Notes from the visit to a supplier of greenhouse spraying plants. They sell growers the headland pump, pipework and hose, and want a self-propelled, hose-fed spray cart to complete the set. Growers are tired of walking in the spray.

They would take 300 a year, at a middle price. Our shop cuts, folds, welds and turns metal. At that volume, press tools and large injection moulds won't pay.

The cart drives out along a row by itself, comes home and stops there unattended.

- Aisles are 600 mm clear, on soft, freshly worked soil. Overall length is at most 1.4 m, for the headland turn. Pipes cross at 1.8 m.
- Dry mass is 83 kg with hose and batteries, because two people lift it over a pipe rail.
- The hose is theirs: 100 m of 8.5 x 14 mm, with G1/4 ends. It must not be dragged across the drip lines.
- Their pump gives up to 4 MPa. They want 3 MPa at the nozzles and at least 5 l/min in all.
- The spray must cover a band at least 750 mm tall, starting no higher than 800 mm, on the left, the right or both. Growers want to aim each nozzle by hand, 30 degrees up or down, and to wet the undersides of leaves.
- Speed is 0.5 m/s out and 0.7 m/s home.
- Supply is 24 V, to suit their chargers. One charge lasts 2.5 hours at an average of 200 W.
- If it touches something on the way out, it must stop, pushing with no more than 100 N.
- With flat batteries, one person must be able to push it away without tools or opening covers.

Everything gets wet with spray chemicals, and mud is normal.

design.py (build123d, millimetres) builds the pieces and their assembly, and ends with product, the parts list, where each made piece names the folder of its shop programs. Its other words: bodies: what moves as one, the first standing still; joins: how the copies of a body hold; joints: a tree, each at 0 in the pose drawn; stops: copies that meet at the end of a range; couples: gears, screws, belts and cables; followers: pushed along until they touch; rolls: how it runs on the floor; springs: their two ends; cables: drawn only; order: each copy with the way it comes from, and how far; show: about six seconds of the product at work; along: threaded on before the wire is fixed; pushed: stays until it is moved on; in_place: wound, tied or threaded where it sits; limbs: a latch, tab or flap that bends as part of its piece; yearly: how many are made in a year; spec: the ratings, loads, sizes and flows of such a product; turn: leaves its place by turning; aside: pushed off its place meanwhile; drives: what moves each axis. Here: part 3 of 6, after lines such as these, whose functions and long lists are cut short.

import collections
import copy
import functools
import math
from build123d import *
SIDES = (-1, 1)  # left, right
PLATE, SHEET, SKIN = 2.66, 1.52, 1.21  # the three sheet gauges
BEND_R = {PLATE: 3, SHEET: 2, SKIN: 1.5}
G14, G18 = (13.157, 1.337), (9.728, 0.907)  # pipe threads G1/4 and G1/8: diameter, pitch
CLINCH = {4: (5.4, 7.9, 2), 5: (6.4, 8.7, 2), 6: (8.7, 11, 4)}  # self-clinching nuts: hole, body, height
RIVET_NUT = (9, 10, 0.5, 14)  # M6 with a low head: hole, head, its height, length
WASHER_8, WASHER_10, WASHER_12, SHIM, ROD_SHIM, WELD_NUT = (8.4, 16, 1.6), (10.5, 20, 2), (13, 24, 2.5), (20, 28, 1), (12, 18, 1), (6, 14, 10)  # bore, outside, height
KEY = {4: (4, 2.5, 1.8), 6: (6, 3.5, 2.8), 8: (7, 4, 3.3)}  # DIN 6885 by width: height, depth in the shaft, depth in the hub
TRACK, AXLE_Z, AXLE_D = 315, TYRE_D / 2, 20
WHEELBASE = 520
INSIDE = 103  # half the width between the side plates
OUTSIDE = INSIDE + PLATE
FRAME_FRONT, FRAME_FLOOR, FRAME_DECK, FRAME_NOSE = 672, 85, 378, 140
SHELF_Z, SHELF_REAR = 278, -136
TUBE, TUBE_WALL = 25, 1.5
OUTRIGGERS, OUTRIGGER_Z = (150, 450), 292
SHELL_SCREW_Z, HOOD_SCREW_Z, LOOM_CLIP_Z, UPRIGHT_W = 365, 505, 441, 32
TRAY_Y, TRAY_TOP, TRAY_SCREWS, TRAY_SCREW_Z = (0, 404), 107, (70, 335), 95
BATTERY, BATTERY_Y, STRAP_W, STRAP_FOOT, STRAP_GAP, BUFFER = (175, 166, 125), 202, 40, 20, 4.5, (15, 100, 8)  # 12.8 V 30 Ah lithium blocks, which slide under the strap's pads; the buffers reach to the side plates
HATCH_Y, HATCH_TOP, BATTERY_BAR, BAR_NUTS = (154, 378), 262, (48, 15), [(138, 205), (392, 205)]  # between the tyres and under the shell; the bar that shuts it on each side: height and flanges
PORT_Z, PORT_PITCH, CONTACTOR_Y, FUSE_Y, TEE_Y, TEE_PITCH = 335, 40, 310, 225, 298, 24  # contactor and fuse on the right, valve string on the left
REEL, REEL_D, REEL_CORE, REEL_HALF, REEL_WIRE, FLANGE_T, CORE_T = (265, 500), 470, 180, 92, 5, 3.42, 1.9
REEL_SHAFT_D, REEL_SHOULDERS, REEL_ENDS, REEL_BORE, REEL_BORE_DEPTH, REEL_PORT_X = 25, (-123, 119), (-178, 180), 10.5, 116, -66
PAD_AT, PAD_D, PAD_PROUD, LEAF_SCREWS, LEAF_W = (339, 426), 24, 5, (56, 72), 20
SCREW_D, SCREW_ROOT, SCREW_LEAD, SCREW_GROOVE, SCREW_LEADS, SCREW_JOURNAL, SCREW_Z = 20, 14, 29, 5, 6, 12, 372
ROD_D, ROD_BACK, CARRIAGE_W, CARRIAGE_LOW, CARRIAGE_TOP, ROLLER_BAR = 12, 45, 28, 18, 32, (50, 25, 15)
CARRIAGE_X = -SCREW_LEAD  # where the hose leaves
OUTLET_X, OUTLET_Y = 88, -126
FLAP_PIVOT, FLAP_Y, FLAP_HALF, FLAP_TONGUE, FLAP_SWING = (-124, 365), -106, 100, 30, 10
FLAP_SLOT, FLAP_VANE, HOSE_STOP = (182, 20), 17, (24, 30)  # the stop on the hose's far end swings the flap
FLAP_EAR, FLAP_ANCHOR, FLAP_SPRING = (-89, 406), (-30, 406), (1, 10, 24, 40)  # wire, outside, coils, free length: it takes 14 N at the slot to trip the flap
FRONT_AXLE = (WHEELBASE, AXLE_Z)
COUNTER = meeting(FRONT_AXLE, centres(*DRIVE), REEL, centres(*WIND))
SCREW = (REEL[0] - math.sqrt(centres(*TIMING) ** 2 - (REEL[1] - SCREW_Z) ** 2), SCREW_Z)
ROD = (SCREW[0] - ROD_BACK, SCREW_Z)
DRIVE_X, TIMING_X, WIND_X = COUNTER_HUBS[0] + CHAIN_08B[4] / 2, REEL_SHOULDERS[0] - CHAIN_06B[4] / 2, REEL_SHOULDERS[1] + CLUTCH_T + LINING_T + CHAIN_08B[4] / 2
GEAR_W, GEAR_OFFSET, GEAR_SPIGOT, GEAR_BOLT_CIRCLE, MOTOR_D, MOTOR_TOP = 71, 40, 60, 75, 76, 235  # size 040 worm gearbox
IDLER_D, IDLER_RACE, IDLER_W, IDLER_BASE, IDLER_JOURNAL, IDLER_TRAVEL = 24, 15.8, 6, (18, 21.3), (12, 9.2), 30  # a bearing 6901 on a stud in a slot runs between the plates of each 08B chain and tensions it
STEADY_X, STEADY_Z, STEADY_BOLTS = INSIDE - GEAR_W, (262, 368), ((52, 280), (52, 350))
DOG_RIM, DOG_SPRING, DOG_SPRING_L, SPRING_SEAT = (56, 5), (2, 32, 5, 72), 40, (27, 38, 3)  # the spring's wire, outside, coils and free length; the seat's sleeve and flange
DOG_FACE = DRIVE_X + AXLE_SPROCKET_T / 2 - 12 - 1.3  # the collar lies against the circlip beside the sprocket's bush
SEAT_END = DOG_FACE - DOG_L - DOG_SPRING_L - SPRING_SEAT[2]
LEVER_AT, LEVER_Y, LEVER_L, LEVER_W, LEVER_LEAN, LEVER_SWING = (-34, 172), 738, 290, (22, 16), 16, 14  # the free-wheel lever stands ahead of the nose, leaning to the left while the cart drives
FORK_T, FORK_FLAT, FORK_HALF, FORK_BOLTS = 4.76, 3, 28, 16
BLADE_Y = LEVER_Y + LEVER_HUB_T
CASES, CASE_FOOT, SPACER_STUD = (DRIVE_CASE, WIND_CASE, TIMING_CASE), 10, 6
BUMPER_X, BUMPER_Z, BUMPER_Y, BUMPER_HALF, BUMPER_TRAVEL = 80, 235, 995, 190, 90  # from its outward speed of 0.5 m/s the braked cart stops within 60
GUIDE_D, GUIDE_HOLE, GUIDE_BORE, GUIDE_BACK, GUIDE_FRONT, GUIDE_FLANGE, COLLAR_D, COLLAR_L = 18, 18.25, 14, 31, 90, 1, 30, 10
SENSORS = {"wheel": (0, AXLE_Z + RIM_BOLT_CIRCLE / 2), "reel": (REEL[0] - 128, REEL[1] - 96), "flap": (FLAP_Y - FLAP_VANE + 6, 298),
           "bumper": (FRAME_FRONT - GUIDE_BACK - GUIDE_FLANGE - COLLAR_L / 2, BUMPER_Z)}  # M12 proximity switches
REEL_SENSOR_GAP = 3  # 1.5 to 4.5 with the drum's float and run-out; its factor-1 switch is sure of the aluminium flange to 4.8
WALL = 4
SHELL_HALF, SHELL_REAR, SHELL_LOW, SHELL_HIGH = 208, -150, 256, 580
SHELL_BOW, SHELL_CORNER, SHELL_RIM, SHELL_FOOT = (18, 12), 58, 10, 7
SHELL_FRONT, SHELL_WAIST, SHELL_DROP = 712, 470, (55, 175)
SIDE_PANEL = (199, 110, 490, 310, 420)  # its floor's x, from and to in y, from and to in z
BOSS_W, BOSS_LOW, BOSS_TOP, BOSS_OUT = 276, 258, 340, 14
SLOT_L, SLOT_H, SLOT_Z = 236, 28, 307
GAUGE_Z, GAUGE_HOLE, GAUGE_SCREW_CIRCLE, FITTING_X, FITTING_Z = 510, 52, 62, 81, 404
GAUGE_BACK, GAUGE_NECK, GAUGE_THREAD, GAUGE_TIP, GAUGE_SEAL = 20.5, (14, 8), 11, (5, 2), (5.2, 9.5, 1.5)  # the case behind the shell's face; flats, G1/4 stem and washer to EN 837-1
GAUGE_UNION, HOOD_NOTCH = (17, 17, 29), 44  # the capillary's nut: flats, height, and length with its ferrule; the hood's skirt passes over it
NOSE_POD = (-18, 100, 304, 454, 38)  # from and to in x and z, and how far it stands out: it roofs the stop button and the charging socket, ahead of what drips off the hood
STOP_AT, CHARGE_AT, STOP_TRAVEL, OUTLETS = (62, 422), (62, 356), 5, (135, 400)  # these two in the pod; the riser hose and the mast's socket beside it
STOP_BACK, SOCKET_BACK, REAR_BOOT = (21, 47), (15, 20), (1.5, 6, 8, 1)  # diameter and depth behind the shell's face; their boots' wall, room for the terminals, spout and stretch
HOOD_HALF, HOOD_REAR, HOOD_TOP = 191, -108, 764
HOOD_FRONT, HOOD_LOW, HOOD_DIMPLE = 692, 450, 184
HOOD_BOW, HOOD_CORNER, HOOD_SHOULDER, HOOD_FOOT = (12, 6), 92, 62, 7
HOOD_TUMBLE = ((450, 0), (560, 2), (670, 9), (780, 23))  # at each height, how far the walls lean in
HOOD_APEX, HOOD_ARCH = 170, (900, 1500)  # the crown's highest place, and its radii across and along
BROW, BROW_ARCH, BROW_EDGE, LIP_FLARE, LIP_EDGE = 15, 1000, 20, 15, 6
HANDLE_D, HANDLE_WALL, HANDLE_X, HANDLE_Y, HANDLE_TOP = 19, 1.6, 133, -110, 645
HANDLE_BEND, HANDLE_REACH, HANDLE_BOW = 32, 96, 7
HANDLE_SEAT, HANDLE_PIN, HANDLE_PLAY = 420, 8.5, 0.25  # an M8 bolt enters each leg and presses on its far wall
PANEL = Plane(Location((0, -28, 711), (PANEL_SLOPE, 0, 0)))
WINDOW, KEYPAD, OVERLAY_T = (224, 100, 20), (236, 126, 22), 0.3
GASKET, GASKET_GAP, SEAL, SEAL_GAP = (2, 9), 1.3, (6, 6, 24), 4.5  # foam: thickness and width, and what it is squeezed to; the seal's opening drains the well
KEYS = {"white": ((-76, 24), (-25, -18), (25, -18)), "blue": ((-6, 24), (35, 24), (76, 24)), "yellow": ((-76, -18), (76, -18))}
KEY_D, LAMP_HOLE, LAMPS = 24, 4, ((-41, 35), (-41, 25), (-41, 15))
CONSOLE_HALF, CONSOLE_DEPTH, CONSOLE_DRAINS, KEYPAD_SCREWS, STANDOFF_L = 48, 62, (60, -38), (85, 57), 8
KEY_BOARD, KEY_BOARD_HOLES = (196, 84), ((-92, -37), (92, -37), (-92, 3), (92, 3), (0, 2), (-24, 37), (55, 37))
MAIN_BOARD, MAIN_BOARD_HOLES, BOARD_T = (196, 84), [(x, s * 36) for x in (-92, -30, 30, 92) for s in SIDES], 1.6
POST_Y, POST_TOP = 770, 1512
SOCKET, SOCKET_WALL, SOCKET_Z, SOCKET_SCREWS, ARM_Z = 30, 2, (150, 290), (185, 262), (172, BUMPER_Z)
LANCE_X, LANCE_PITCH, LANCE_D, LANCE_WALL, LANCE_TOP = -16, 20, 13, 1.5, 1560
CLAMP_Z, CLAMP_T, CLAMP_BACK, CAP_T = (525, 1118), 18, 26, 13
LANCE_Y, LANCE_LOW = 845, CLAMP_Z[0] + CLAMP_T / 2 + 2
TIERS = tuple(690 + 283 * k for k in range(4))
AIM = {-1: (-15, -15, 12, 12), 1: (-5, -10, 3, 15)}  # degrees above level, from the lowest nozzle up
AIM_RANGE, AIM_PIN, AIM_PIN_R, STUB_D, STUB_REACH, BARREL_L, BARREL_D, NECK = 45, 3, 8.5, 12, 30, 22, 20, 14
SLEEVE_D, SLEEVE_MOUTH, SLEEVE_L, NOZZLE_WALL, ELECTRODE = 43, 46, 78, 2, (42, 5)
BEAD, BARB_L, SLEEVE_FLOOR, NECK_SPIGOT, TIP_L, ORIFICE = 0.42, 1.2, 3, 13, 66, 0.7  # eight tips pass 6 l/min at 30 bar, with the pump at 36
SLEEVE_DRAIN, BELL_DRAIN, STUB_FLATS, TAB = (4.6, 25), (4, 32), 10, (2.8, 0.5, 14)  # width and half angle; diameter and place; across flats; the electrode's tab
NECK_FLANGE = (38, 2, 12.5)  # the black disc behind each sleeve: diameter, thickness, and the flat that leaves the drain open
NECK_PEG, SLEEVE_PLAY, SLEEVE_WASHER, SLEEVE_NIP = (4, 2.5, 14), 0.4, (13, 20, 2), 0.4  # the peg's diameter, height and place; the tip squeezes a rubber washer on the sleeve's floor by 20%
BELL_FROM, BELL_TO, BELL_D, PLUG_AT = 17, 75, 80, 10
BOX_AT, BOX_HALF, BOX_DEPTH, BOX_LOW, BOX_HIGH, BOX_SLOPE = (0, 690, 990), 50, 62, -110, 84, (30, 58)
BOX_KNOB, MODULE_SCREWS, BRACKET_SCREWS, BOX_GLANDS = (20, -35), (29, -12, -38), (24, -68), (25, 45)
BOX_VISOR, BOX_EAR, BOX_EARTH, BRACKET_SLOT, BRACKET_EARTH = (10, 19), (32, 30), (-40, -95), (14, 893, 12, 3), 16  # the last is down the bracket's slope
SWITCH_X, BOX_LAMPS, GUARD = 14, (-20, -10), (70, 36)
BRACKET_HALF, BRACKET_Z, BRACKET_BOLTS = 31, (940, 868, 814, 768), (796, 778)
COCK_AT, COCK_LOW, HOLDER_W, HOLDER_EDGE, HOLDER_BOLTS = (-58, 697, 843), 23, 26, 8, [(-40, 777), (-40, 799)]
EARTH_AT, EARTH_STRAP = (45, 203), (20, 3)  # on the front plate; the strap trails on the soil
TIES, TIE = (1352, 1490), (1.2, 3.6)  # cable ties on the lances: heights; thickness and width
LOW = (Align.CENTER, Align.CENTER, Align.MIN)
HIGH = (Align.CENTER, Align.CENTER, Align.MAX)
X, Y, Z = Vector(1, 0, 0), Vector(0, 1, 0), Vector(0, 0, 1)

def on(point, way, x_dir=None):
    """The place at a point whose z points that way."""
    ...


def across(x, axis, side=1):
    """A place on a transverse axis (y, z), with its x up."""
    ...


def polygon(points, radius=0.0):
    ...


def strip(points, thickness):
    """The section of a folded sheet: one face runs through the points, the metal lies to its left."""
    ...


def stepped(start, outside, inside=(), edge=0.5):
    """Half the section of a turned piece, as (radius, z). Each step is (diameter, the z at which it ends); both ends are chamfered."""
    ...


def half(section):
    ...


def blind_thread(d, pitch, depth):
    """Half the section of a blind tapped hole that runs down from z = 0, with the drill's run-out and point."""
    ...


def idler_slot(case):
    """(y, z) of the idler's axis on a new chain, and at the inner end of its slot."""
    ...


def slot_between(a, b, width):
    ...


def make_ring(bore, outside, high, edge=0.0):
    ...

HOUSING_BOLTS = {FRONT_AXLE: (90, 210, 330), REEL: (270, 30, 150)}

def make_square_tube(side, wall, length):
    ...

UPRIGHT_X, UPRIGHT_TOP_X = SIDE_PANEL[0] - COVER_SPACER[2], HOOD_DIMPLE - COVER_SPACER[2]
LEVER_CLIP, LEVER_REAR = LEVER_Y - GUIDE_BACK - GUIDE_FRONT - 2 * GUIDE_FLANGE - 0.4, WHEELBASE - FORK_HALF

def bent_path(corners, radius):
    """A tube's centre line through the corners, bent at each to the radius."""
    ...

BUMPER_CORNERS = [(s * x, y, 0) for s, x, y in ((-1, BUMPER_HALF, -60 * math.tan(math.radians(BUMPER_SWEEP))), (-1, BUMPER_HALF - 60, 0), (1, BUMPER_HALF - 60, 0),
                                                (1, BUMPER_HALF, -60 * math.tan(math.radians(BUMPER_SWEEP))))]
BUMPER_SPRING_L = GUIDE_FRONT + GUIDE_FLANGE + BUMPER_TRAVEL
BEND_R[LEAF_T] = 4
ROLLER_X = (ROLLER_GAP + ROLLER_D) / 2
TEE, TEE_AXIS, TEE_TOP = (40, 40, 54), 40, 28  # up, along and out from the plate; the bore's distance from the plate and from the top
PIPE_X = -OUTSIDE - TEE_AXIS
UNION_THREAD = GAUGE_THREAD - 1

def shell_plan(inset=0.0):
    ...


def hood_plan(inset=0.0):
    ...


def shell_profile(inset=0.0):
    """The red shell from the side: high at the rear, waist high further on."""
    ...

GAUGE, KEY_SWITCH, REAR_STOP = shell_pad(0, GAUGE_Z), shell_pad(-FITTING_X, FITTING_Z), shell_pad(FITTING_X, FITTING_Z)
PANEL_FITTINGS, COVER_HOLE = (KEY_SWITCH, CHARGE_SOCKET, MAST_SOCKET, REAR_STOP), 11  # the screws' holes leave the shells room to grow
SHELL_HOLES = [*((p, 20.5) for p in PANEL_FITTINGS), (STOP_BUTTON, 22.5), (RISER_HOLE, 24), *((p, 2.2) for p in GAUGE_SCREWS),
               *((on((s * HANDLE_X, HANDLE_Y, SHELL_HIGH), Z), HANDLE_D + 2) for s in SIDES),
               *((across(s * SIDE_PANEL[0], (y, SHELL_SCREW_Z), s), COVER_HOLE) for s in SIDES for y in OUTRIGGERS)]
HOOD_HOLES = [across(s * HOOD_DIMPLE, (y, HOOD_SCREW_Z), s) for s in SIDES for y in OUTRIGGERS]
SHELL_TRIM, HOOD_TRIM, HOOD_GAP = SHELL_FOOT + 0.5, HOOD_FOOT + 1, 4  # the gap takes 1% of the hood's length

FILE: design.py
@functools.cache
def shell_body(inset=0.0):
    """The red shell as it leaves the mould; with inset, the room inside it."""
    with BuildPart() as shell:
        extrude(Pos(0, 0, SHELL_LOW + inset) * shell_plan(inset), SHELL_HIGH - SHELL_LOW + 10, dir=Z)
        extrude(shell_profile(inset), 300, both=True, mode=Mode.INTERSECT)
        tops = [e for f in shell.faces() if f.normal_at().Z > 0.3 for e in f.edges()]
        fillet([e for e in tops if sum(e.is_same(other) for other in tops) == 1], SHELL_RIM - inset)
        fillet(shell.faces().sort_by(Axis.Z)[0].edges(), SHELL_FOOT - inset)
        with BuildSketch(Plane.XZ.offset(-SHELL_REAR - 30)):  # the boss round the hose slot
            with Locations((0, (BOSS_TOP + BOSS_LOW) / 2)):
                RectangleRounded(BOSS_W - 2 * inset, BOSS_TOP - BOSS_LOW - 2 * inset, 18 - inset)
        boss = extrude(amount=30 + BOSS_OUT - inset, mode=Mode.PRIVATE)
        add(boss.fillet(9 - inset, boss.faces().sort_by(Axis.Y)[0].edges()))
        fillet(shell.edges(Select.NEW), 3 + inset)
        left, right, low, high, out = NOSE_POD
        with BuildSketch(Plane.XZ.offset(-SHELL_FRONT - out + inset)):  # the pod on the nose
            with Locations(((left + right) / 2, (low + high) / 2)):
                RectangleRounded(right - left - 2 * inset, high - low - 2 * inset, 18 - inset)
        pod = extrude(amount=out + 30, mode=Mode.PRIVATE)
        add(pod.fillet(9 - inset, pod.faces().sort_by(Axis.Y)[-1].edges()))
        fillet(shell.edges(Select.NEW), 3 + inset)
        x, y0, y1, z0, z1 = SIDE_PANEL
        for side in SIDES:  # a sunk panel stiffens each flank
            grow = 26 + 0.27 * inset
            with BuildSketch(Plane((side * (x - inset + 15), (y0 + y1) / 2, (z0 + z1) / 2), Y, X * -side)):
                RectangleRounded(y1 - y0 + 2 * grow, z1 - z0 + 2 * grow, 25 + grow)
            extrude(amount=15, taper=60, mode=Mode.SUBTRACT)
    return shell.part


def make_shell():
    with BuildPart() as shell:
        add(shell_body())
        add(shell_body(WALL), mode=Mode.SUBTRACT)
        extrude(Pos(0, 0, SHELL_LOW - 1) * shell_plan(SHELL_TRIM), WALL + 2, dir=Z, mode=Mode.SUBTRACT)
        extrude(Pos(0, 0, HOOD_LOW) * hood_plan(-HOOD_GAP), SHELL_HIGH, dir=Z, mode=Mode.SUBTRACT)
        with BuildSketch(Plane.XZ.offset(-SHELL_REAR)):
            with Locations((0, SLOT_Z)):
                SlotOverall(SLOT_L, SLOT_H)
        extrude(amount=2 * BOSS_OUT, mode=Mode.SUBTRACT)
        for place, d in [(GAUGE, GAUGE_HOLE), *SHELL_HOLES]:
            with Locations(place):
                Cylinder(d / 2, 3 * WALL, mode=Mode.SUBTRACT)
    return shell.part


@functools.cache
def hood_body(inset=0.0):
    """The cream hood as it leaves the mould; with inset, the room inside it."""
    spine = Axis((0, HOOD_APEX, HOOD_TOP - HOOD_ARCH[1]), X)
    with BuildPart() as hood:
        loft([Pos(0, 0, z) * hood_plan(lean + inset) for z, lean in HOOD_TUMBLE])
        if inset:
            split(bisect_by=Plane.XY.offset(HOOD_LOW + inset))
        with BuildSketch(Plane.XZ.offset(-HOOD_APEX)):  # the crown
            with Locations((0, HOOD_TOP - HOOD_ARCH[0])):
                Circle(HOOD_ARCH[0] - inset)
            with Locations((0, HOOD_TOP - 200)):
                Rectangle(500, 500, mode=Mode.INTERSECT)
        add(revolve(axis=spine, revolution_arc=64, mode=Mode.PRIVATE).rotate(spine, -32), mode=Mode.INTERSECT)
        fillet(hood.faces().sort_by(Axis.Z)[-1].edges(), HOOD_SHOULDER - inset)
        with Locations(PANEL.offset(BROW - BROW_ARCH)):  # the domed slope round the keypad
            dome = Sphere(BROW_ARCH - inset, rotation=(0, 90, 0), mode=Mode.PRIVATE)
        with Locations(PANEL):
            corner = Box(500, 400, 200, mode=Mode.PRIVATE)
        add(corner - dome, mode=Mode.SUBTRACT)
        fillet(hood.faces().filter_by(GeomType.SPHERE)[0].edges(), BROW_EDGE - inset)
        for height in (-inset, BROW + 5):  # the keypad's well
            grow = inset / math.cos(math.radians(LIP_FLARE)) + height * math.tan(math.radians(LIP_FLARE))
            with BuildSketch(PANEL.offset(height)):
                RectangleRounded(WINDOW[0] + 2 * grow, WINDOW[1] + 2 * grow, WINDOW[2] + grow)
        loft(ruled=True, mode=Mode.SUBTRACT)
        fillet(hood.edges(Select.NEW), LIP_EDGE - inset)
        fillet(hood.faces().filter_by(PANEL)[0].edges(), 1 + inset)
        fillet(hood.faces().sort_by(Axis.Z)[0].edges(), HOOD_FOOT - inset)
        dimple = Cone(12 + 0.25 * inset, 36 + 0.25 * inset, 12, align=LOW, mode=Mode.PRIVATE)  # for the screws
        with Locations(*[place * Pos(0, 0, -inset) for place in HOOD_HOLES]):
            add(dimple.fillet(10 + inset, dimple.faces().sort_by(Axis.Z)[0].edges()), mode=Mode.SUBTRACT)
    return hood.part


def window_outline():
    return PANEL * polygon([(sx * (WINDOW[0] / 2 - 2), sy * (WINDOW[1] / 2 - 2)) for sx, sy in ((-1, -1), (1, -1), (1, 1), (-1, 1))], WINDOW[2] - 2)


def notch_outline():
    """Open toward the hood's foot, and hidden under the red shell's deck."""
    return Plane.XZ.offset(-HOOD_REAR) * slot_between((0, HOOD_LOW), (0, GAUGE_Z), HOOD_NOTCH)


def make_hood():
    with BuildPart() as hood:
        add(hood_body())
        add(hood_body(WALL), mode=Mode.SUBTRACT)
        extrude(Pos(0, 0, HOOD_LOW - 1) * hood_plan(HOOD_TRIM), WALL + 2, dir=Z, mode=Mode.SUBTRACT)
        extrude(window_outline(), 2 * WALL, both=True, mode=Mode.SUBTRACT)
        extrude(notch_outline(), HOOD_TRIM + 2, both=True, mode=Mode.SUBTRACT)
        with Locations(*HOOD_HOLES):
            Cylinder(COVER_HOLE / 2, 3 * WALL, mode=Mode.SUBTRACT)
    return hood.part


HANDLE_HIGH, HANDLE_HOLE = HANDLE_TOP - HANDLE_SEAT, TUBE / 2
HANDLE_CORNERS = [(-HANDLE_X, 0, -3), (-HANDLE_X, 0, HANDLE_HIGH), (-HANDLE_X, -HANDLE_REACH, HANDLE_HIGH), (-HANDLE_X / 3, -HANDLE_REACH - HANDLE_BOW, HANDLE_HIGH)]
HANDLE_CORNERS += [(-x, y, z) for x, y, z in HANDLE_CORNERS[::-1]]


def make_handle():
    path = bent_path(HANDLE_CORNERS, HANDLE_BEND)
    with BuildPart() as handle:
        with BuildSketch(Plane(path @ 0, z_dir=path % 0)):
            Circle(HANDLE_D / 2)
            Circle(HANDLE_D / 2 - HANDLE_WALL, mode=Mode.SUBTRACT)
        sweep(path=path)
        with Locations(*[on((s * HANDLE_X, 0, HANDLE_HOLE), Y) for s in SIDES]):
            Cylinder(HANDLE_PIN / 2, HANDLE_D, align=LOW, mode=Mode.SUBTRACT)
    return handle.part


GAUGE_SHOULDER = GAUGE_BACK + GAUGE_NECK[1]
GAUGE_SEAT = GAUGE_SHOULDER + GAUGE_THREAD


def make_gauge_case():
    """A panel gauge with a three-screw front flange; its threaded stem is in the middle of the back."""
    with BuildPart() as case:
        revolve(half(stepped(-GAUGE_BACK, [(50, 0), (56, 1.5), (54, 7)], edge=1)), Axis.Z)
        with BuildSketch():
            with PolarLocations(GAUGE_SCREW_CIRCLE / 2 - 2, 3, 90):
                SlotCenterToCenter(4, 8)
        extrude(amount=1.5)
        with PolarLocations(GAUGE_SCREW_CIRCLE / 2, 3, 90):
            Hole(1.7)
        with Locations((0, 0, 3)):
            Cylinder(23.5, 5, align=LOW, mode=Mode.SUBTRACT)
        with Locations((0, 0, -GAUGE_BACK)):
            Box(GAUGE_NECK[0], *GAUGE_NECK, align=HIGH)
        with Locations((0, 0, -GAUGE_SHOULDER)):
            Cylinder(G14[0] / 2, GAUGE_THREAD, align=HIGH)
            Cylinder(GAUGE_TIP[0] / 2, GAUGE_THREAD + GAUGE_TIP[1], align=HIGH)
            Cylinder(GAUGE_TIP[0] / 4, GAUGE_THREAD + GAUGE_TIP[1], align=HIGH, mode=Mode.SUBTRACT)
    return case.part


def make_gauge_dial():
    with BuildPart() as dial:
        with Locations((0, 0, 3)):
            Cylinder(23.5, 0.8, align=LOW)
        with BuildSketch(Plane.XY.offset(3.8)):
            with PolarLocations(19.5, 11, -45, 270, endpoint=True):
                Rectangle(5, 0.9)
        extrude(amount=-0.3, mode=Mode.SUBTRACT)
    return dial.part


def make_gauge_pointer():
    with BuildPart() as pointer:
        extrude(Pos(0, 0, 4.3) * Rot(0, 0, 110) * polygon([(-9, -1.6), (20, -0.4), (20, 0.4), (-9, 1.6)]), 0.5, dir=Z)
        with Locations((0, 0, 3.8)):
            Cylinder(2.5, 1.4, align=LOW)
    return pointer.part


def make_key_switch():
    with BuildPart() as switch:
        revolve(half(stepped(-20, [(16, -11), (20, 0), (28, 3), (20, 9)], edge=1)), Axis.Z)
        with BuildSketch():
            with Locations((12, 0)):
                SlotOverall(14, 8)  # the lug of its dust cap
        extrude(amount=2)
        with Locations((0, 0, 9)):
            Box(2, 9, 8, mode=Mode.SUBTRACT)  # key slot
    return switch.part


def make_panel_socket(high):
    """The body of a 20 mm panel fitting: a socket, or the rear stop switch."""
    with BuildPart() as socket:
        revolve(half(stepped(-SOCKET_BACK[1], [(SOCKET_BACK[0], -11), (20, 0), (29, 3), (22, high)], edge=1)), Axis.Z)
    return socket.part


def make_socket_cap():
    with BuildPart() as cap:
        revolve(half(stepped(3, [(29, 8.5)], [(22, 6.5), (0, 8.5)], 1)), Axis.Z)
    return cap.part


def make_stop_knob():
    """The operator's stop, under the handle: pushed in, it latches until it is pulled."""
    with BuildPart() as knob:
        revolve(half(stepped(3 + STOP_TRAVEL, [(29, 12), (27, 32)], [(22.2, 16 + STOP_TRAVEL), (0, 32)], 1)), Axis.Z)
        with BuildSketch(Plane.XY.offset(14)):
            with PolarLocations(14, 16):
                Circle(1.2)
        extrude(amount=18, mode=Mode.SUBTRACT)
    return knob.part


def make_mast_plug():
    with BuildPart() as plug:
        revolve(half(stepped(3, [(28, 18), (20, 38), (13, 48)], [(22, 16), (0, 48)], 1)), Axis.Z)
    return plug.part


def make_stop_body():
    with BuildPart() as body:
        revolve(half(stepped(-STOP_BACK[1], [(STOP_BACK[0], -14), (22, 0), (29.5, 11)], [(0, 11 - STOP_TRAVEL - 3), (18.2, 11)], 1)), Axis.Z)
    return body.part


def boot_spout(back):
    """The place behind a fitting from which its lead runs down through the boot's spout."""
    return on((0, 0, -back[1] - REAR_BOOT[1] / 2), -Y)


def make_rear_boot(back, grip, lead):
    """It is stretched over a fitting's back and terminals, and its spout hugs the lead, which leaves downward"""
    (d, deep), (wall, room, spout, stretch) = back, REAR_BOOT
    with BuildPart() as boot:
        revolve(half(stepped(-deep - room - wall, [(d + 2 * wall, grip - deep)])), Axis.Z)
        with Locations(boot_spout(back)):
            Cylinder(lead / 2 + 1, d / 2 + wall + spout, align=LOW)
            Cylinder(lead / 2, d / 2 + wall + spout, align=LOW, mode=Mode.SUBTRACT)
        with Locations((0, 0, -deep - room)):
            Cylinder((d - stretch) / 2, room + grip, align=LOW, mode=Mode.SUBTRACT)
    return boot.part


def make_stop_head():
    with BuildPart() as head:
        revolve(half(stepped(8, [(18, 20), (40, 39)], edge=0)), Axis.Z)
        fillet(head.edges().sort_by(Axis.Z)[-1], 6)
    return head.part


# ---------------------------------------------------------------- Console and electrics

KEY_PLACES = [p for row in KEYS.values() for p in row]


def make_keypad_plate():
    with BuildPart() as plate:
        with BuildSketch():
            RectangleRounded(*KEYPAD)
            for places, d in ((KEY_PLACES, KEY_D + 0.6), (LAMPS, LAMP_HOLE), (KEY_BOARD_HOLES, 4.2)):
                with Locations(*places):
                    Circle(d / 2, mode=Mode.SUBTRACT)
            with GridLocations(2 * KEYPAD_SCREWS[0], 2 * KEYPAD_SCREWS[1], 2, 2):
                Circle(2.25, mode=Mode.SUBTRACT)
        extrude(amount=SHEET)
    return plate.part

def make_keypad_overlay():
    """Unbroken over the lamps, which shine through it."""
    with BuildPart() as overlay:
        with BuildSketch():
            RectangleRounded(KEYPAD[0] - 4, WINDOW[1] + 4, WINDOW[2])
            with Locations(*KEY_PLACES):
                Circle(KEY_D / 2 + 0.3, mode=Mode.SUBTRACT)
        extrude(amount=OVERLAY_T)
    return overlay.part


def make_keypad_gasket():
    """Lies on the tray's flanges and the side plates' edges."""
    inner = KEY_BOARD[0] + 4
    with BuildPart() as gasket:
        with BuildSketch():
            RectangleRounded(inner + 2 * GASKET[1], KEYPAD[1], 14)
            RectangleRounded(inner, 2 * CONSOLE_HALF, 3, mode=Mode.SUBTRACT)
            with GridLocations(2 * KEYPAD_SCREWS[0], 2 * KEYPAD_SCREWS[1], 2, 2):
                Circle(2.25, mode=Mode.SUBTRACT)
        extrude(amount=-GASKET[0])
    return gasket.part


def make_window_seal():
    """Between the overlay and the hood's lip. What runs off the keypad leaves by the opening in its low side, behind the tray."""
    thick, wide, opening = SEAL
    length, height, corner = WINDOW[0] - 8, WINDOW[1] - 8, WINDOW[2] - 4
    with BuildPart() as seal:
        with BuildSketch():
            RectangleRounded(length + 2 * wide, height + 2 * wide, corner + wide)
            RectangleRounded(length, height, corner, mode=Mode.SUBTRACT)
            Rectangle(opening, WINDOW[1], align=(Align.CENTER, Align.MAX), mode=Mode.SUBTRACT)
        extrude(amount=thick)
    return seal.part


KEY_SKIRT, KEY_SQUEEZE = STANDOFF_L - SHEET, 1


def make_keypad_key():
    """A silicone cup that stands on the board over its switch, and is squeezed against the plate at z = 0."""
    r = KEY_D / 2
    with BuildPart() as key:
        with BuildSketch(Plane.XZ):
            with BuildLine():
                Polyline((0, -1.2), (2.5, -1.2), (3, 1.6), (r - 1.6, 1.2), (r - 1.2, -1.4), (r + 0.4, -1.8), (r + 0.6, -KEY_SKIRT), (r + 2.4, -KEY_SKIRT), (r + 2.2, KEY_SQUEEZE), (r + 1, KEY_SQUEEZE), (r + 0.8, 0), (r, 0), (r - 0.2, 2.8))
                TangentArc((0, 3.8), (r - 0.2, 2.8), tangent=(1, 0))
                Line((0, 3.8), (0, -1.2))
            make_face()
        revolve(axis=Axis.Z)
    return key.part


def make_board(size, holes):
    with BuildPart() as board:
        with BuildSketch():
            Rectangle(*size)
            with Locations(*holes):
                Circle(1.6, mode=Mode.SUBTRACT)
        extrude(amount=BOARD_T)
    return board.part


def make_keypad_board():
    return make_board(KEY_BOARD, KEY_BOARD_HOLES)


def make_controller_board():
    return make_board(MAIN_BOARD, MAIN_BOARD_HOLES)


def make_contactor():
    with BuildPart() as contactor:
        with BuildSketch():
            RectangleRounded(PORT_PITCH + 14, 34, 4)
        extrude(amount=3)
        Box(28, 40, 42, align=LOW)
        with Locations(*[(0, y, 42) for y in (-13, 0, 13)]):
            Cylinder(3.5, 7, align=LOW)  # the two studs, and the coil's plug between them
        with Locations(*[(s * PORT_PITCH / 2, 0) for s in SIDES]):
            Hole(2.75)
    return contactor.part


def make_fuse_holder():
    with BuildPart() as holder:
        with BuildSketch():
            RectangleRounded(PORT_PITCH + 14, 20, 4)
        extrude(amount=3)
        Box(22, 56, 24, align=LOW)
        with Locations(*[(s * PORT_PITCH / 2, 0) for s in SIDES]):
            Hole(2.75)
    return holder.part


# ---------------------------------------------------------------- Mast

POST_L, BRACKET_SEAT = POST_TOP - SOCKET_Z[0], POST_Y - TUBE / 2 - RIVET_NUT[2]


def make_post():
    with BuildPart() as post:
        add(make_square_tube(TUBE, TUBE_WALL, POST_L))
        with Locations(*[on((0, 0, z - SOCKET_Z[0]), -Y) for z in BRACKET_BOLTS]):
            Cylinder(RIVET_NUT[0] / 2, TUBE, align=LOW, mode=Mode.SUBTRACT)
    return post.part


CLAMP_REACH, CLAMP_GAP = LANCE_Y - POST_Y, 0.6


def clamp_outline():
    left, right, nose = LANCE_X - 21, LANCE_X + 21, CLAMP_REACH - CLAMP_GAP
    face = polygon([(-21, -CLAMP_BACK), (21, -CLAMP_BACK), (21, 20), (right, 38), (right, nose), (left, nose), (left, 34), (-21, 16)])
    face = face.fillet_2d(6, [v for v in face.vertices() if v.Y < nose - 1])
    return face - [Pos(LANCE_X + s * LANCE_PITCH / 2, CLAMP_REACH) * Face(Wire.make_circle(LANCE_D / 2)) for s in SIDES]


def clamp_window():
    low, high = -TUBE / 2 - 0.6, TUBE / 2
    return polygon([(low + 0.3, low), (high + 0.3, low), (high + 0.3, high), (low + 0.3, high)], 3.3)


def make_lance_clamp():
    """Slides on the post, where a knob locks it, and carries both lances."""
    with BuildPart() as clamp:
        extrude(clamp_outline(), CLAMP_T / 2, both=True)
        extrude(clamp_window(), CLAMP_T, both=True, mode=Mode.SUBTRACT)
        with Locations(on((0, 0, 0), -Y)):
            Cylinder(3, CLAMP_BACK, align=LOW, mode=Mode.SUBTRACT)  # M6
        hole = on((LANCE_X, CLAMP_REACH - CLAMP_GAP, 0), Y)
        revolve(hole * blind_thread(5, 0.8, 13), Axis(hole), mode=Mode.SUBTRACT)
    return clamp.part


def cap_outline():
    face = polygon([(-21, CLAMP_GAP), (21, CLAMP_GAP), (21, CAP_T), (-21, CAP_T)])
    face = face.fillet_2d(6, face.vertices().group_by(Axis.Y)[-1])
    return face - [Pos(s * LANCE_PITCH / 2, -0.04) * Face(Wire.make_circle(LANCE_D / 2)) for s in SIDES]


def make_clamp_cap():
    with BuildPart() as cap:
        extrude(cap_outline(), CLAMP_T / 2, both=True)
        Cylinder(2.75, 3 * CAP_T, rotation=(90, 0, 0), mode=Mode.SUBTRACT)
    return cap.part


STUB_SPIGOT, STUB_SEAT = 8, STUB_REACH - BARREL_L / 2
STUB_NUT = STUB_SEAT + BARREL_L + PLATE  # the face of the keyed washer
STUB_FLATS_FROM, STUB_END = STUB_SEAT + BARREL_L - 0.6, STUB_NUT + 8


def make_lance():
    """z = 0 is its lower end; the stubs stand toward -y."""
    with BuildPart() as lance:
        add(make_ring(LANCE_D - 2 * LANCE_WALL, LANCE_D, LANCE_TOP - LANCE_LOW))
        with Locations(*[on((0, 0, z - LANCE_LOW), -Y) for z in TIERS]):
            Cylinder(STUB_SPIGOT / 2, LANCE_D, align=LOW, mode=Mode.SUBTRACT)
    return lance.part


LANCE_CAP_SECTION = stepped(-6, [(16, 1), (14, 3), (16, 8)], [(LANCE_D + 0.1, 0), (0, 8)])
FOOT_LOW, FOOT_THREAD, FOOT_DRILL = -41, 12, 16
LANCE_FOOT_SECTION = stepped(FOOT_LOW, [(18, -2.4 - CLAMP_T), (LANCE_D, -2), (18, 6)], [(G14[0], FOOT_LOW + FOOT_THREAD), (11.8, FOOT_LOW + FOOT_DRILL), (8, 0), (LANCE_D + 0.1, 6)])


def make_lance_cap():
    with BuildPart() as cap:
        revolve(half(LANCE_CAP_SECTION), Axis.Z)
    return cap.part


def make_lance_foot():
    """Its neck lies in the lower clamp, so that the lance can't slip. Tapped G1/4 for the hose."""
    with BuildPart() as foot:
        revolve(half(LANCE_FOOT_SECTION), Axis.Z)
    return foot.part


STUB_FIT, STUB_SEALS, STUB_BORE = STUB_D - 0.06, (STUB_REACH - 7.6, STUB_REACH + 7.6), 3.5
STUB_SECTION = stepped(3, [(STUB_SPIGOT - 0.1, STUB_SEAT - 6), (BARREL_D + 2, STUB_SEAT), (STUB_FIT, STUB_SEALS[0] - 1), (9.5, STUB_SEALS[0] + 1), (STUB_FIT, STUB_REACH - 2), (9.5, STUB_REACH + 2),
                           (STUB_FIT, STUB_SEALS[1] - 1), (9.5, STUB_SEALS[1] + 1), (STUB_FIT, STUB_NUT - 0.6), (6.2, STUB_NUT + 2), (8, STUB_END + 2)], edge=0.4)


def make_stub():
    """A nozzle's hollow pivot, from the lance's axis along z. The end is threaded M8, and the stop pin stands toward +x."""
    with BuildPart() as stub:
        revolve(half(STUB_SECTION), Axis.Z)
        revolve(half([(0, 0), (STUB_BORE / 2, 0), (STUB_BORE / 2, STUB_REACH + 2), (0, STUB_REACH + 2 + 0.3 * STUB_BORE)]), Axis.Z, mode=Mode.SUBTRACT)
        with Locations((0, 0, STUB_REACH)):
            Cylinder(1.25, 2 * STUB_D, rotation=(0, 90, 0), mode=Mode.SUBTRACT)
        with Locations((AIM_PIN_R, 0, STUB_SEAT)):
            Cylinder(AIM_PIN / 2, 12, mode=Mode.SUBTRACT)
        with Locations(*[(0, s * (STUB_FLATS / 2 + 2), STUB_FLATS_FROM) for s in SIDES]):
            Box(STUB_D, 4, PLATE, align=LOW, mode=Mode.SUBTRACT)
    return stub.part


def make_aim_washer():
    """Keyed on the stub's flats, so that a nozzle which is knocked can't turn its nut"""
    with BuildPart() as washer:
        with BuildSketch(mode=Mode.PRIVATE) as hole:
            Circle(STUB_D / 2 + 0.1)
            Rectangle(2 * STUB_D, STUB_FLATS + 0.2, mode=Mode.INTERSECT)
        with BuildSketch():
            Circle(BARREL_D / 2)
            add(hole.sketch, mode=Mode.SUBTRACT)
        extrude(amount=PLATE)
    return washer.part


SPIGOT_L = SLEEVE_FLOOR + SLEEVE_WASHER[2] - SLEEVE_NIP
PORT_TOP, PORT_THREAD, BARREL_LEAD = NECK + SPIGOT_L, 10, 0.6


def make_nozzle_body(cored=0):
    """Turns on its stub about x, and sprays along z. The sleeve sits on its flange, clocked by the peg. The notch in its end face meets the stop pin either way. With cored, as it is cast."""
    notch, end = AIM_RANGE + math.degrees(math.asin(AIM_PIN / 2 / AIM_PIN_R)), on((-BARREL_L / 2, 0, 0), X, -Z)
    (flange, thick, flat), (peg, high, place) = NECK_FLANGE, NECK_PEG
    with BuildPart() as body:
        revolve(half(stepped(0, [(18, NECK - thick), (flange, NECK), (NECK_SPIGOT, PORT_TOP)], edge=0)), Axis.Z)
        fillet([edges.sort_by(SortBy.RADIUS)[0] for edges in body.edges().filter_by(GeomType.CIRCLE).group_by(Axis.Z)][1:3], 0.5)
        split(bisect_by=Plane.XZ.offset(flat), keep=Keep.BOTTOM)
        with Locations((0, place, NECK)):
            Cylinder(peg / 2, high, align=LOW)
        chamfer(body.edges(Select.LAST).sort_by(Axis.Z)[-1], 0.5)
        Cylinder(BARREL_D / 2, BARREL_L, rotation=(0, 90, 0))
        Cylinder((cored or STUB_D) / 2, BARREL_L, rotation=(0, 90, 0), mode=Mode.SUBTRACT)
        revolve(end * Rot(0, 0, -notch) * half([(6.8, 0), (12, 0), (12, 2.5), (6.8, 2.5)]), Axis.X, 2 * notch, mode=Mode.SUBTRACT)
        if not cored:
            revolve(end * half([(0, 0), (STUB_D / 2 + BARREL_LEAD, 0), (0, STUB_D / 2 + BARREL_LEAD)]), Axis.X, mode=Mode.SUBTRACT)
            revolve(Pos(0, 0, PORT_TOP) * blind_thread(*G18, PORT_THREAD), Axis.Z, mode=Mode.SUBTRACT)
    return body.part


def make_aim_nut():
    with BuildPart() as nut:
        revolve(half(stepped(0, [(16, 2), (22, 12)], [(8, 11), (0, 12)])), Axis.Z)
        with BuildSketch(Plane.XY.offset(2)):
            with PolarLocations(11.8, 8):
                Circle(2)
        extrude(amount=10, mode=Mode.SUBTRACT)
    return nut.part


ELECTRODE_AT = SLEEVE_L - ELECTRODE[1] + 2


def sleeve_radius(z):
    return (SLEEVE_D + (SLEEVE_MOUTH - SLEEVE_D) * z / SLEEVE_L) / 2


def make_nozzle_sleeve(pierced=True):
    """Insulates the electrode, which snaps behind a bead in its mouth. Aimed upward, it drains through a slot at the lowest place of its floor (-y)."""
    seat, inner, floor, hole = ELECTRODE_AT, ELECTRODE[0] / 2 + 0.02, SLEEVE_D / 2 - NOZZLE_WALL - 0.3, (NECK_SPIGOT + SLEEVE_PLAY) / 2
    bead = [(inner - BEAD, SLEEVE_L - 0.7), (inner - BEAD, seat + BARB_L + 0.45), (inner, seat + BARB_L)]
    with BuildPart() as sleeve:
        revolve(half([(hole + 0.5, 0), (SLEEVE_D / 2, 0), (SLEEVE_MOUTH / 2, SLEEVE_L), (inner, SLEEVE_L), *bead, (inner, seat), (inner - BEAD, seat), (floor, SLEEVE_FLOOR),
                      (hole, SLEEVE_FLOOR), (hole, 0.5)]), Axis.Z)
        fillet(sleeve.edges().filter_by(GeomType.CIRCLE).group_by(Axis.Z)[2].sort_by(SortBy.RADIUS)[-1], 1)
        fillet(sleeve.edges().filter_by(GeomType.CIRCLE).group_by(Axis.Z)[0].sort_by(SortBy.RADIUS)[-1], 2)
        width, spread = SLEEVE_DRAIN
        with BuildSketch(Plane.XY.offset(SLEEVE_FLOOR + 1)):
            SlotArc(Edge.make_circle(floor - 0.05 - width / 2, start_angle=270 - spread, end_angle=270 + spread), width)
        extrude(amount=-SLEEVE_FLOOR - 1, taper=1, mode=Mode.SUBTRACT)
        with Locations((0, NECK_PEG[2])):
            Cylinder((NECK_PEG[0] + SLEEVE_PLAY) / 2, SLEEVE_FLOOR, align=LOW, mode=Mode.SUBTRACT)
        if pierced:
            with Locations(on((0, -SLEEVE_D / 4, PLUG_AT), -Y)):
                Cylinder(4.5, SLEEVE_D, align=LOW, mode=Mode.SUBTRACT)
    return sleeve.part


def make_nozzle_bell(pierced=True):
    """The flared hood, which keeps mist off the sleeve. It drains through a hole in its underside (-y)."""
    neck, collar = sleeve_radius(BELL_FROM), BELL_FROM + 5
    with BuildPart() as bell:
        with BuildSketch(Plane.XZ):
            with BuildLine():
                Polyline((sleeve_radius(collar), collar), (neck, BELL_FROM), (neck + 1.6, BELL_FROM))
                RadiusArc((neck + 1.6, BELL_FROM), (BELL_D / 2, BELL_TO), 300)
                Line((BELL_D / 2, BELL_TO), (BELL_D / 2 - NOZZLE_WALL, BELL_TO))
                RadiusArc((BELL_D / 2 - NOZZLE_WALL, BELL_TO), (sleeve_radius(collar), collar), -300)
            make_face()
        revolve(axis=Axis.Z)
        if pierced:
            with Locations(on((0, 0, BELL_DRAIN[1]), -Y)):
                Cylinder(BELL_DRAIN[0] / 2, BELL_D, align=LOW, mode=Mode.SUBTRACT)
    return bell.part


ELECTRODE_SECTION = stepped(0, [(ELECTRODE[0], BARB_L), (ELECTRODE[0] - 2 * BEAD - 0.1, BARB_L + 2), ELECTRODE], [(ELECTRODE[0] - 3, ELECTRODE[1])], 0)


def make_electrode():
    with BuildPart() as electrode:
        revolve(half(ELECTRODE_SECTION), Axis.Z)
    return electrode.part


def make_electrode_tab():
    """Spot-welded inside the ring; the lead plug's tail is pushed onto it."""
    with BuildPart() as tab:
        Box(*TAB, align=(Align.CENTER, Align.MIN, Align.MAX))
    return tab.part


def make_nozzle_tip():
    """A hollow-cone tip with its drip stop on a G1/8 stem. Its hexagon lies just inside the sleeve's mouth, where a socket reaches it."""
    with BuildPart() as tip:
        with BuildSketch(Plane.XY.offset(TIP_L - 2)):
            RegularPolygon(7, 6, major_radius=False)
        extrude(amount=-10)
        revolve(half(stepped(-8, [(G18[0], 0), (14, 3), (10, TIP_L - 18), (13.5, TIP_L)], edge=0)), Axis.Z)
        revolve(half(stepped(-8, [(4, TIP_L - 4), (ORIFICE, TIP_L)], edge=0)), Axis.Z, mode=Mode.SUBTRACT)
    return tip.part


def make_lead_plug():
    with BuildPart() as plug:
        revolve(half(stepped(-6, [(10.2, -3), (9, 20), (16, 48)], edge=1.5)), Axis.Z)
    return plug.part


BOX_IN, BOX_BACK = BOX_HALF - SKIN, BOX_DEPTH - SKIN
BOX_PANEL = on(Vector(0, *BOX_SLOPE) / 2, (0, -BOX_SLOPE[1], BOX_SLOPE[0]))


def make_box_front():
    """Ceiling, switch panel, face and floor of the mast box, with an ear for each knob; the origin is the middle of the face's top edge."""
    (deep, high), relief = BOX_EAR, BOX_IN - SKIN - BEND_R[SKIN] - 1
    with BuildPart() as front:
        extrude(Plane.YZ * strip([(BOX_BACK, BOX_SLOPE[1]), BOX_SLOPE, (0, 0), (0, BOX_LOW), (BOX_BACK, BOX_LOW)], SKIN), BOX_IN, both=True)
        with Locations(*[(s * (relief + 5), 0, BOX_KNOB[1]) for s in SIDES]):
            Box(10, 4 * SKIN, high + 3, mode=Mode.SUBTRACT)
        extrude(Plane.XY.offset(BOX_KNOB[1] - high / 2) * strip([(-BOX_IN, deep), (-BOX_IN, 0), (BOX_IN, 0), (BOX_IN, deep)], SKIN), high, dir=Z)
        with Locations((0, *BOX_KNOB)):
            Cylinder(CLINCH[6][0] / 2, 3 * BOX_HALF, rotation=(0, 90, 0), mode=Mode.SUBTRACT)
        with BuildSketch(Plane.XZ):
            with Locations(*[(s * MODULE_SCREWS[0], z) for s in SIDES for z in MODULE_SCREWS[1:]]):
                Circle(2.25)
            with Locations(*[(s * BRACKET_SCREWS[0], BRACKET_SCREWS[1]) for s in SIDES]):
                Circle(CLINCH[6][0] / 2)
            with Locations(BOX_EARTH):
                Circle(CLINCH[4][0] / 2)
        extrude(amount=-SKIN, mode=Mode.SUBTRACT)
        with BuildSketch(Plane(BOX_PANEL)):
            with Locations((SWITCH_X, 0)):
                Circle(6.1)
            with Locations(*[(x, -4) for x in BOX_LAMPS]):
                Circle(2.6)
        extrude(amount=-SKIN, mode=Mode.SUBTRACT)
        for side, d in ((-1, 20), (0, 4), (1, 12.3)):  # grommet, drain and gland
            with Locations((side * BOX_GLANDS[0], BOX_GLANDS[1], BOX_LOW)):
                Cylinder(d / 2, 4 * SKIN, mode=Mode.SUBTRACT)
    return front.part


def make_box_back():
    """Back and visored roof of the mast box, welded to the front's ceiling and floor."""
    with BuildPart() as back:
        extrude(Plane.YZ * strip([(BOX_DEPTH, BOX_LOW - 2), (BOX_DEPTH, BOX_HIGH), (BOX_VISOR[0], BOX_HIGH), (0, BOX_HIGH - BOX_VISOR[1])], SKIN), BOX_HALF, both=True)
    return back.part


def make_box_cover():
    """One of the box's two flat sides. It lies under the roof and against the back, and comes off sideways with its knob."""
    gap, low = SKIN + 0.2, BOX_LOW - 2
    with BuildPart() as cover:
        with BuildSketch():
            add(polygon([(0, low), (BOX_DEPTH - gap, low), (BOX_DEPTH - gap, BOX_HIGH - gap), (BOX_VISOR[0] + 1, BOX_HIGH - gap), (0, BOX_HIGH - BOX_VISOR[1] - 3.3)], 2))
            with Locations(BOX_KNOB):
                Circle(3.3, mode=Mode.SUBTRACT)
        extrude(amount=SKIN)
    return cover.part


BRACKET_SLOPE = Vector(0, BRACKET_SEAT - BOX_AT[1], BRACKET_Z[2] - BRACKET_Z[1]).normalized()
BRACKET_STUD = on(Vector(0, BOX_AT[1], BRACKET_Z[1]) + BRACKET_SLOPE * BRACKET_EARTH, X.cross(BRACKET_SLOPE))  # on the slope's upper face


def make_box_bracket():
    """Carries the mast box on the post; an ear at its foot takes the cock's holder."""
    top, knee, heel, foot = BRACKET_Z
    face, left = BRACKET_SEAT, HOLDER_BOLTS[0][0] - HOLDER_EDGE
    with BuildPart() as bracket:
        extrude(Plane.YZ * strip([(face, foot), (face, heel), (BOX_AT[1], knee), (BOX_AT[1], top)], PLATE), BRACKET_HALF, both=True)
        fillet(bracket.edges().filter_by(Axis.Y).group_by(Axis.Z)[-1], 6)
        with BuildSketch(Plane.XZ.offset(-face)):
            with Locations((left, foot)):
                Rectangle(-left, HOLDER_BOLTS[1][1] + HOLDER_EDGE - foot, align=Align.MIN)
            with Locations(*HOLDER_BOLTS):
                Circle(CLINCH[5][0] / 2, mode=Mode.SUBTRACT)
        extrude(amount=PLATE)
        with Locations(*[(0, face, z) for z in BRACKET_BOLTS], *[(s * BRACKET_SCREWS[0], BOX_AT[1], BOX_AT[2] + BRACKET_SCREWS[1]) for s in SIDES]):
            Cylinder(3.3, 4 * PLATE, rotation=(90, 0, 0), mode=Mode.SUBTRACT)
        with Locations(BRACKET_STUD):
            Cylinder(CLINCH[5][0] / 2, 4 * PLATE, mode=Mode.SUBTRACT)
        with BuildSketch(Plane.XZ.offset(-BOX_AT[1])):
            with Locations(BRACKET_SLOT[:2]):
                SlotOverall(*BRACKET_SLOT[2:])
        extrude(amount=PLATE, mode=Mode.SUBTRACT)
    return bracket.part


HOLDER_Y = BRACKET_SEAT - PLATE


def make_cock_holder():
    """An angle on the bracket's ear. The cock and its union clamp the end of the long leg."""
    foot, seat, left, (bolt_x, bolt_z) = BRACKET_Z[3], COCK_AT[2] - COCK_LOW, COCK_AT[0] - HOLDER_W / 2, HOLDER_BOLTS[1]
    with BuildPart() as holder:
        extrude(Plane.YZ.offset(left) * strip([(HOLDER_Y, foot), (HOLDER_Y, seat), (COCK_AT[1] - 14, seat)], PLATE), HOLDER_W, dir=X)
        with BuildSketch(Plane.XZ.offset(-HOLDER_Y)):
            with Locations((left, foot)):
                Rectangle(bolt_x + HOLDER_EDGE - left, bolt_z + HOLDER_EDGE - foot, align=Align.MIN)
        extrude(amount=PLATE)
        with Locations(*[(x, HOLDER_Y, z) for x, z in HOLDER_BOLTS]):
            Cylinder(2.75, 4 * PLATE, rotation=(90, 0, 0), mode=Mode.SUBTRACT)
        with Locations((*COCK_AT[:2], seat)):
            Cylinder(6.75, 4 * PLATE, mode=Mode.SUBTRACT)
    return holder.part


def switch_plate_outline(grow=0.0):
    return polygon([(sx * (GUARD[0] / 2 - 2 + grow), sy * (GUARD[1] / 2 - 2 + grow)) for sx, sy in ((-1, -1), (1, -1), (1, 1), (-1, 1))], 6 + grow)


def make_switch_guard():
    """A frame round the switch plate, with a wall round the lever."""
    with BuildPart() as guard:
        extrude(switch_plate_outline(2), 2.2, dir=Z)
        with BuildSketch():
            with Locations((GUARD[0] / 2 + 1, 0)):
                RectangleRounded(60, GUARD[1] + 4, 9, align=(Align.MAX, Align.CENTER))
            Rectangle(60, 60, align=(Align.MAX, Align.CENTER), mode=Mode.SUBTRACT)
        extrude(amount=12)
        extrude(Pos(0, 0, 1.2) * switch_plate_outline(0.3), 12, dir=Z, mode=Mode.SUBTRACT)
        with Locations((SWITCH_X, 0)):
            Hole(6.3)
        with Locations(*[(x, -4) for x in BOX_LAMPS]):
            Hole(2.8)
    return guard.part


def make_switch_plate():
    with BuildPart() as plate:
        extrude(switch_plate_outline(), 1, dir=Z)
        with Locations((SWITCH_X, 0)):
            Hole(6.2)
        with Locations(*[(x, -4) for x in BOX_LAMPS]):
            Hole(2.7)
    return plate.part


def make_toggle_switch():
    with BuildPart() as switch:
        Box(17.5, 29, 20, align=HIGH)
        Cylinder(6, 10, align=LOW)
    return switch.part


def make_switch_boot():
    with BuildPart() as boot:
        with BuildSketch():
            RegularPolygon(9, 6, major_radius=False)
        extrude(amount=8)
        with Locations(Pos(0, 0, 6) * Rot(-12, 0, 0)):
            Cone(6.5, 4, 18, align=LOW)
            with Locations((0, 0, 18)):
                Sphere(4.2)
        Cylinder(6, 7, align=LOW, mode=Mode.SUBTRACT)
    return boot.part


def make_lamp():
    with BuildPart() as lamp:
        revolve(half(stepped(0, [(5.8, 1), (5, 8.6)], edge=0)), Axis.Z)
        fillet(lamp.edges().sort_by(Axis.Z)[-1], 2.2)
    return lamp.part


def make_voltage_module():
    """Potted, with four tapped bushes in its face."""
    with BuildPart() as module:
        with Locations((0, SKIN, sum(MODULE_SCREWS[1:]) / 2)):
            Box(70, 40, 40, align=(Align.CENTER, Align.MIN, Align.CENTER))
        fillet(module.edges().filter_by(Axis.Y), 3)
        with Locations(*[on((s * MODULE_SCREWS[0], SKIN, z), Y) for s in SIDES for z in MODULE_SCREWS[1:]]):
            Cylinder(2, 9, align=LOW, mode=Mode.SUBTRACT)
    return module.part


COCK_HALF = 14


def make_cock_body():
    """A three-way cock: in from below, out to the left, the right or both."""
    with BuildPart() as body:
        revolve(half(stepped(-COCK_LOW, [(22, -10), (24, 10), (18, 14)], edge=1)), Axis.Z)
        Cylinder(10, 2 * COCK_HALF, rotation=(0, 90, 0))
        Cylinder(3, 2 * COCK_HALF, rotation=(0, 90, 0), mode=Mode.SUBTRACT)
        Cylinder(3, COCK_LOW, align=HIGH, mode=Mode.SUBTRACT)
        with Locations(on((0, 0, -COCK_LOW), -Z), *[on((s * COCK_HALF, 0, 0), X * s) for s in SIDES]):
            Cylinder(G14[0] / 2, 9, align=HIGH, mode=Mode.SUBTRACT)
        with Locations((0, 0, 14)):
            Cylinder(4, 6, align=HIGH, mode=Mode.SUBTRACT)
    return body.part


def make_cock_handle():
    with BuildPart() as handle:
        revolve(half(stepped(8, [(8, 14), (12, 21)], edge=0)), Axis.Z)
        with BuildSketch(Plane.XY.offset(20)):
            SlotOverall(48, 9)
        extrude(amount=7)
        fillet(handle.faces().sort_by(Axis.Z)[-1].edges(), 2)
    return handle.part


UNION_L = 44


def make_cock_union():
    """A swivel adapter: G1/4 male at z = 0, female at the far end."""
    with BuildPart() as union:
        revolve(half(stepped(-10, [(G14[0], 0), (14, UNION_L)])), Axis.Z)
        for start, length, flats in ((0, 13, 17), (16, 6, 19), (25, UNION_L - 25, 17)):
            with BuildSketch(Plane.XY.offset(start)):
                RegularPolygon(flats / 2, 6, major_radius=False)
            extrude(amount=length)
        Cylinder(3, 3 * UNION_L, mode=Mode.SUBTRACT)
        with Locations((0, 0, UNION_L)):
            Cylinder(G14[0] / 2, 10, align=HIGH, mode=Mode.SUBTRACT)
    return union.part


def make_earth_strap():
    """Hangs from its bolt at the origin, flat on the front plate, and trails back over the soil"""
    (wide, thick), drop, bend = EARTH_STRAP, EARTH_AT[1], 40
    with BuildPart() as strap:
        with BuildSketch(Plane.YZ) as section:
            add(polygon([(0, 10), (thick, 10), (thick, -drop), (-60, -drop), (-60, thick - drop), (0, thick - drop)]))
            fillet(section.vertices().sort_by_distance((0, thick - drop))[0], bend)
            fillet(section.vertices().sort_by_distance((thick, -drop))[0], bend + thick)
        extrude(amount=wide / 2, both=True)
        Cylinder(3.3, 4 * thick, rotation=(90, 0, 0), mode=Mode.SUBTRACT)
    return strap.part


def make_cable_tie(span):
    """Round one lance, or round both if span is their pitch."""
    thick, wide = TIE
    with BuildPart() as tie:
        with BuildSketch():
            RectangleRounded(span + LANCE_D + 2 * thick + 0.02, LANCE_D + 2 * thick + 0.02, LANCE_D / 2 + thick)
            with Locations((0, LANCE_D / 2)):
                Rectangle(6, 5, align=(Align.CENTER, Align.MIN))  # its head
            RectangleRounded(span + LANCE_D + 0.02, LANCE_D + 0.02, LANCE_D / 2, mode=Mode.SUBTRACT)
        extrude(amount=wide / 2, both=True)
    return tie.part


# ---------------------------------------------------------------- Places


def keyed(axis, width, length, shaft, x):
    """The place of a key on top of a transverse shaft."""
    return Pos(x, axis[0], axis[1] + shaft / 2 - KEY[width][1])


REAR_AXLE, RAIL_Y, BAR_Z = (0, AXLE_Z), FRAME_FRONT - PLATE - TUBE / 2, SCREW_Z - CARRIAGE_LOW
FLIP = Rot(180, 0, 0)
CROSS_Y, CROSS_Z, SOCKET_Y, SPRING_X = HANDLE_Y + HANDLE_PLAY, HANDLE_SEAT + TUBE / 2, POST_Y + 0.5, 2 * WIND_X - REEL_SHOULDERS[1]
CLAMP_BOLTS = [on((s * HANDLE_X, CROSS_Y + TUBE / 2, CROSS_Z), Y) for s in SIDES] + [on((0, SOCKET_Y + SOCKET / 2, z), Y) for z in SOCKET_SCREWS]  # where their weld nuts stand
HANDLE_BOLT_Y = HANDLE_Y - math.sqrt((HANDLE_D / 2 - HANDLE_WALL) ** 2 - 3.5**2) + 35
GEAR_FACES = ((STEADY_X - PLATE, -1), (OUTSIDE, 1))
CASE_PLACES = [on((c.x, *c.shafts[0]), X * c.side, Vector(0, *c.shafts[1]) - Vector(0, *c.shafts[0])) for c in CASES]
CASE_TRAYS, CASE_POSTS = [p * Pos(0, 0, CASE_FOOT) for p in CASE_PLACES], [(c, p * Pos(x, 0)) for c, p in zip(CASES, CASE_PLACES) for x in c.posts]
CASE_LIDS = [p * Pos(0, 0, SKIN + c.depth) for c, p in zip(CASES, CASE_TRAYS)]
IDLERS = [across(c.x, idler_slot(c)[0], c.side) for c in CASES[:2]]
IDLER_ROLLERS = [across(x - c.side * IDLER_W / 2, idler_slot(c)[0], c.side) for c, x in zip(CASES, (DRIVE_X, WIND_X))]
CLIP_SPOTS = [(s, y) for s in SIDES[::-1] for y in OUTRIGGERS[::s]]
LOOM_CLIPS = [on((s * (UPRIGHT_TOP_X - PLATE), y, LOOM_CLIP_Z), X * -s, -Z) for s, y in CLIP_SPOTS]
COVER_SPOTS = [across(s * x, (y, z), s) for x, z in ((UPRIGHT_X, SHELL_SCREW_Z), (UPRIGHT_TOP_X, HOOD_SCREW_Z)) for s in SIDES for y in OUTRIGGERS]
HOUSINGS = [across(s * OUTSIDE, axis, s) * Rot(0, 0, angles[0] - 90) for axis, angles in HOUSING_BOLTS.items() for s in SIDES]
CARRIAGE, DOG, MOTOR = across(CARRIAGE_X, SCREW), across(DOG_FACE, FRONT_AXLE), Pos(INSIDE - GEAR_W / 2, COUNTER[0] - GEAR_OFFSET, COUNTER[1])
LEVER_AXIS, DOG_SEAT = on((LEVER_AT[0], 0, LEVER_AT[1]), Y, -X), across(SEAT_END + SPRING_SEAT[2], FRONT_AXLE)
LEVER, LEVER_GUIDE = LEVER_AXIS * Pos(0, 0, BLADE_Y) * Rot(0, 0, 90 - LEVER_LEAN), LEVER_AXIS * Pos(0, 0, LEVER_CLIP + GUIDE_FLANGE + 0.2)
FORK = on((LEVER_AT[0] - FORK_FLAT, WHEELBASE, LEVER_AT[1]), -X, -Y)
ROLLERS = [on((CARRIAGE_X + s * ROLLER_X, ROD[0], BAR_Z - ROLLER_BAR[2]), -Z) for s in SIDES] + [Pos(s * OUTLET_X, OUTLET_Y, SHELF_Z + WELD_NUT[2]) for s in SIDES]
GUIDES = [on((s * BUMPER_X, FRAME_FRONT, BUMPER_Z), Y, -Z) for s in SIDES]
BUMPER_ENDS = [Pos(0, BUMPER_Y, BUMPER_Z) * on(end, Vector(end) - Vector(before)) for end, before in (BUMPER_CORNERS[:2], BUMPER_CORNERS[:1:-1])]
COLLARS = [g * Pos(0, 0, y) for y in (BUMPER_SPRING_L, -GUIDE_BACK - GUIDE_FLANGE - COLLAR_L) for g in GUIDES]
LEAF = on((-OUTSIDE, *PAD_AT), -X, Y)
HATCH, LEFT_HATCH = (on((s * OUTSIDE, 0, BAR_NUTS[0][1]), X * s, Z * -s) for s in SIDES[::-1])
BUFFERS = [(-1, BATTERY_Y - BATTERY[1] / 2), (-1, BATTERY_Y + BATTERY[1] / 2), (1, HATCH_Y[0] - BUFFER[1] / 2 - 10)]
BOOTS = [Pos(BATTERY[0] / 2 - 18, BATTERY_Y + s * BATTERY[1] / 2 + t * 55, TRAY_TOP + BATTERY[2]) * Rot(0, 0, turn) for s, t, turn in ((-1, -1, 70), (-1, 1, 180), (1, -1, 180), (1, 1, 0))]
FLAP_HOOK, HOME_STOP = on((FLAP_EAR[0], FLAP_Y, FLAP_EAR[1]), Y), on((-107, -1230, HOSE_STOP[0] / 2), (-0.07, -1, 0))
SENSOR_SPOTS = [("wheel", 1, TRACK / 2 - 12, -1), ("reel", 1, REEL_HALF + FLANGE_T + REEL_SENSOR_GAP, 1), ("flap", 1, 102, 1), ("bumper", 1, 97, 1), ("bumper", -1, 97, 1)]  # side, nose, which way its tail points
SENSOR_PLACES = [across(s * x, SENSORS[name], s * tail) for name, s, x, tail in SENSOR_SPOTS]
TEE_BLOCK = across(-OUTSIDE, (TEE_Y, PORT_Z), -1)
STRAINER, VALVE = (on((PIPE_X, TEE_Y + s * TEE[1] / 2, PORT_Z), Y * s) for s in SIDES)
GAUGE_NIPPLE, GAUGE_STEM = Pos(PIPE_X, TEE_Y, PORT_Z + TEE_TOP), GAUGE * Pos(0, 0, -GAUGE_SEAT) * FLIP
GAUGE_NUT = GAUGE_STEM * Pos(0, 0, -UNION_THREAD)
SHELL_SCREWS = [across(s * SIDE_PANEL[0], (y, SHELL_SCREW_Z), s) for s in SIDES for y in OUTRIGGERS]
KEYPAD_CORNERS = [(sx * KEYPAD_SCREWS[0], sy * KEYPAD_SCREWS[1]) for sx in SIDES for sy in SIDES]
MAIN_BOARD_W = STANDOFF_L - CONSOLE_DEPTH

LANCES = [Pos(LANCE_X + s * LANCE_PITCH / 2, LANCE_Y, LANCE_LOW) * Rot(0, 0, 90 + s * 90) for s in SIDES]
NOZZLE_SPOTS = [(s, Vector(LANCE_X + s * LANCE_PITCH / 2, LANCE_Y, z), aim) for s in SIDES for z, aim in zip(TIERS, AIM[s])]
STUBS = [on(p, Y * s, X * -s) for s, p, _ in NOZZLE_SPOTS]
NOZZLES = [on(p + Y * s * STUB_REACH, (X * s).rotate(Axis.Y, -s * aim), Y * s) for s, p, aim in NOZZLE_SPOTS]
SLEEVES = [n * Pos(0, 0, NECK) for n in NOZZLES]
PLUGS = [n * on((0, -sleeve_radius(PLUG_AT), PLUG_AT), -Y) for n in SLEEVES]
TAB_PLACE = Pos(0, -math.sqrt((ELECTRODE[0] / 2 - 1.5) ** 2 - (TAB[0] / 2) ** 2), ELECTRODE_AT + ELECTRODE[1] - 1)
BOX, COCK = Pos(BOX_AT), Pos(COCK_AT)
SWITCH_PANEL, UNION = BOX * BOX_PANEL, COCK * Pos(0, 0, -COCK_LOW - PLATE) * FLIP
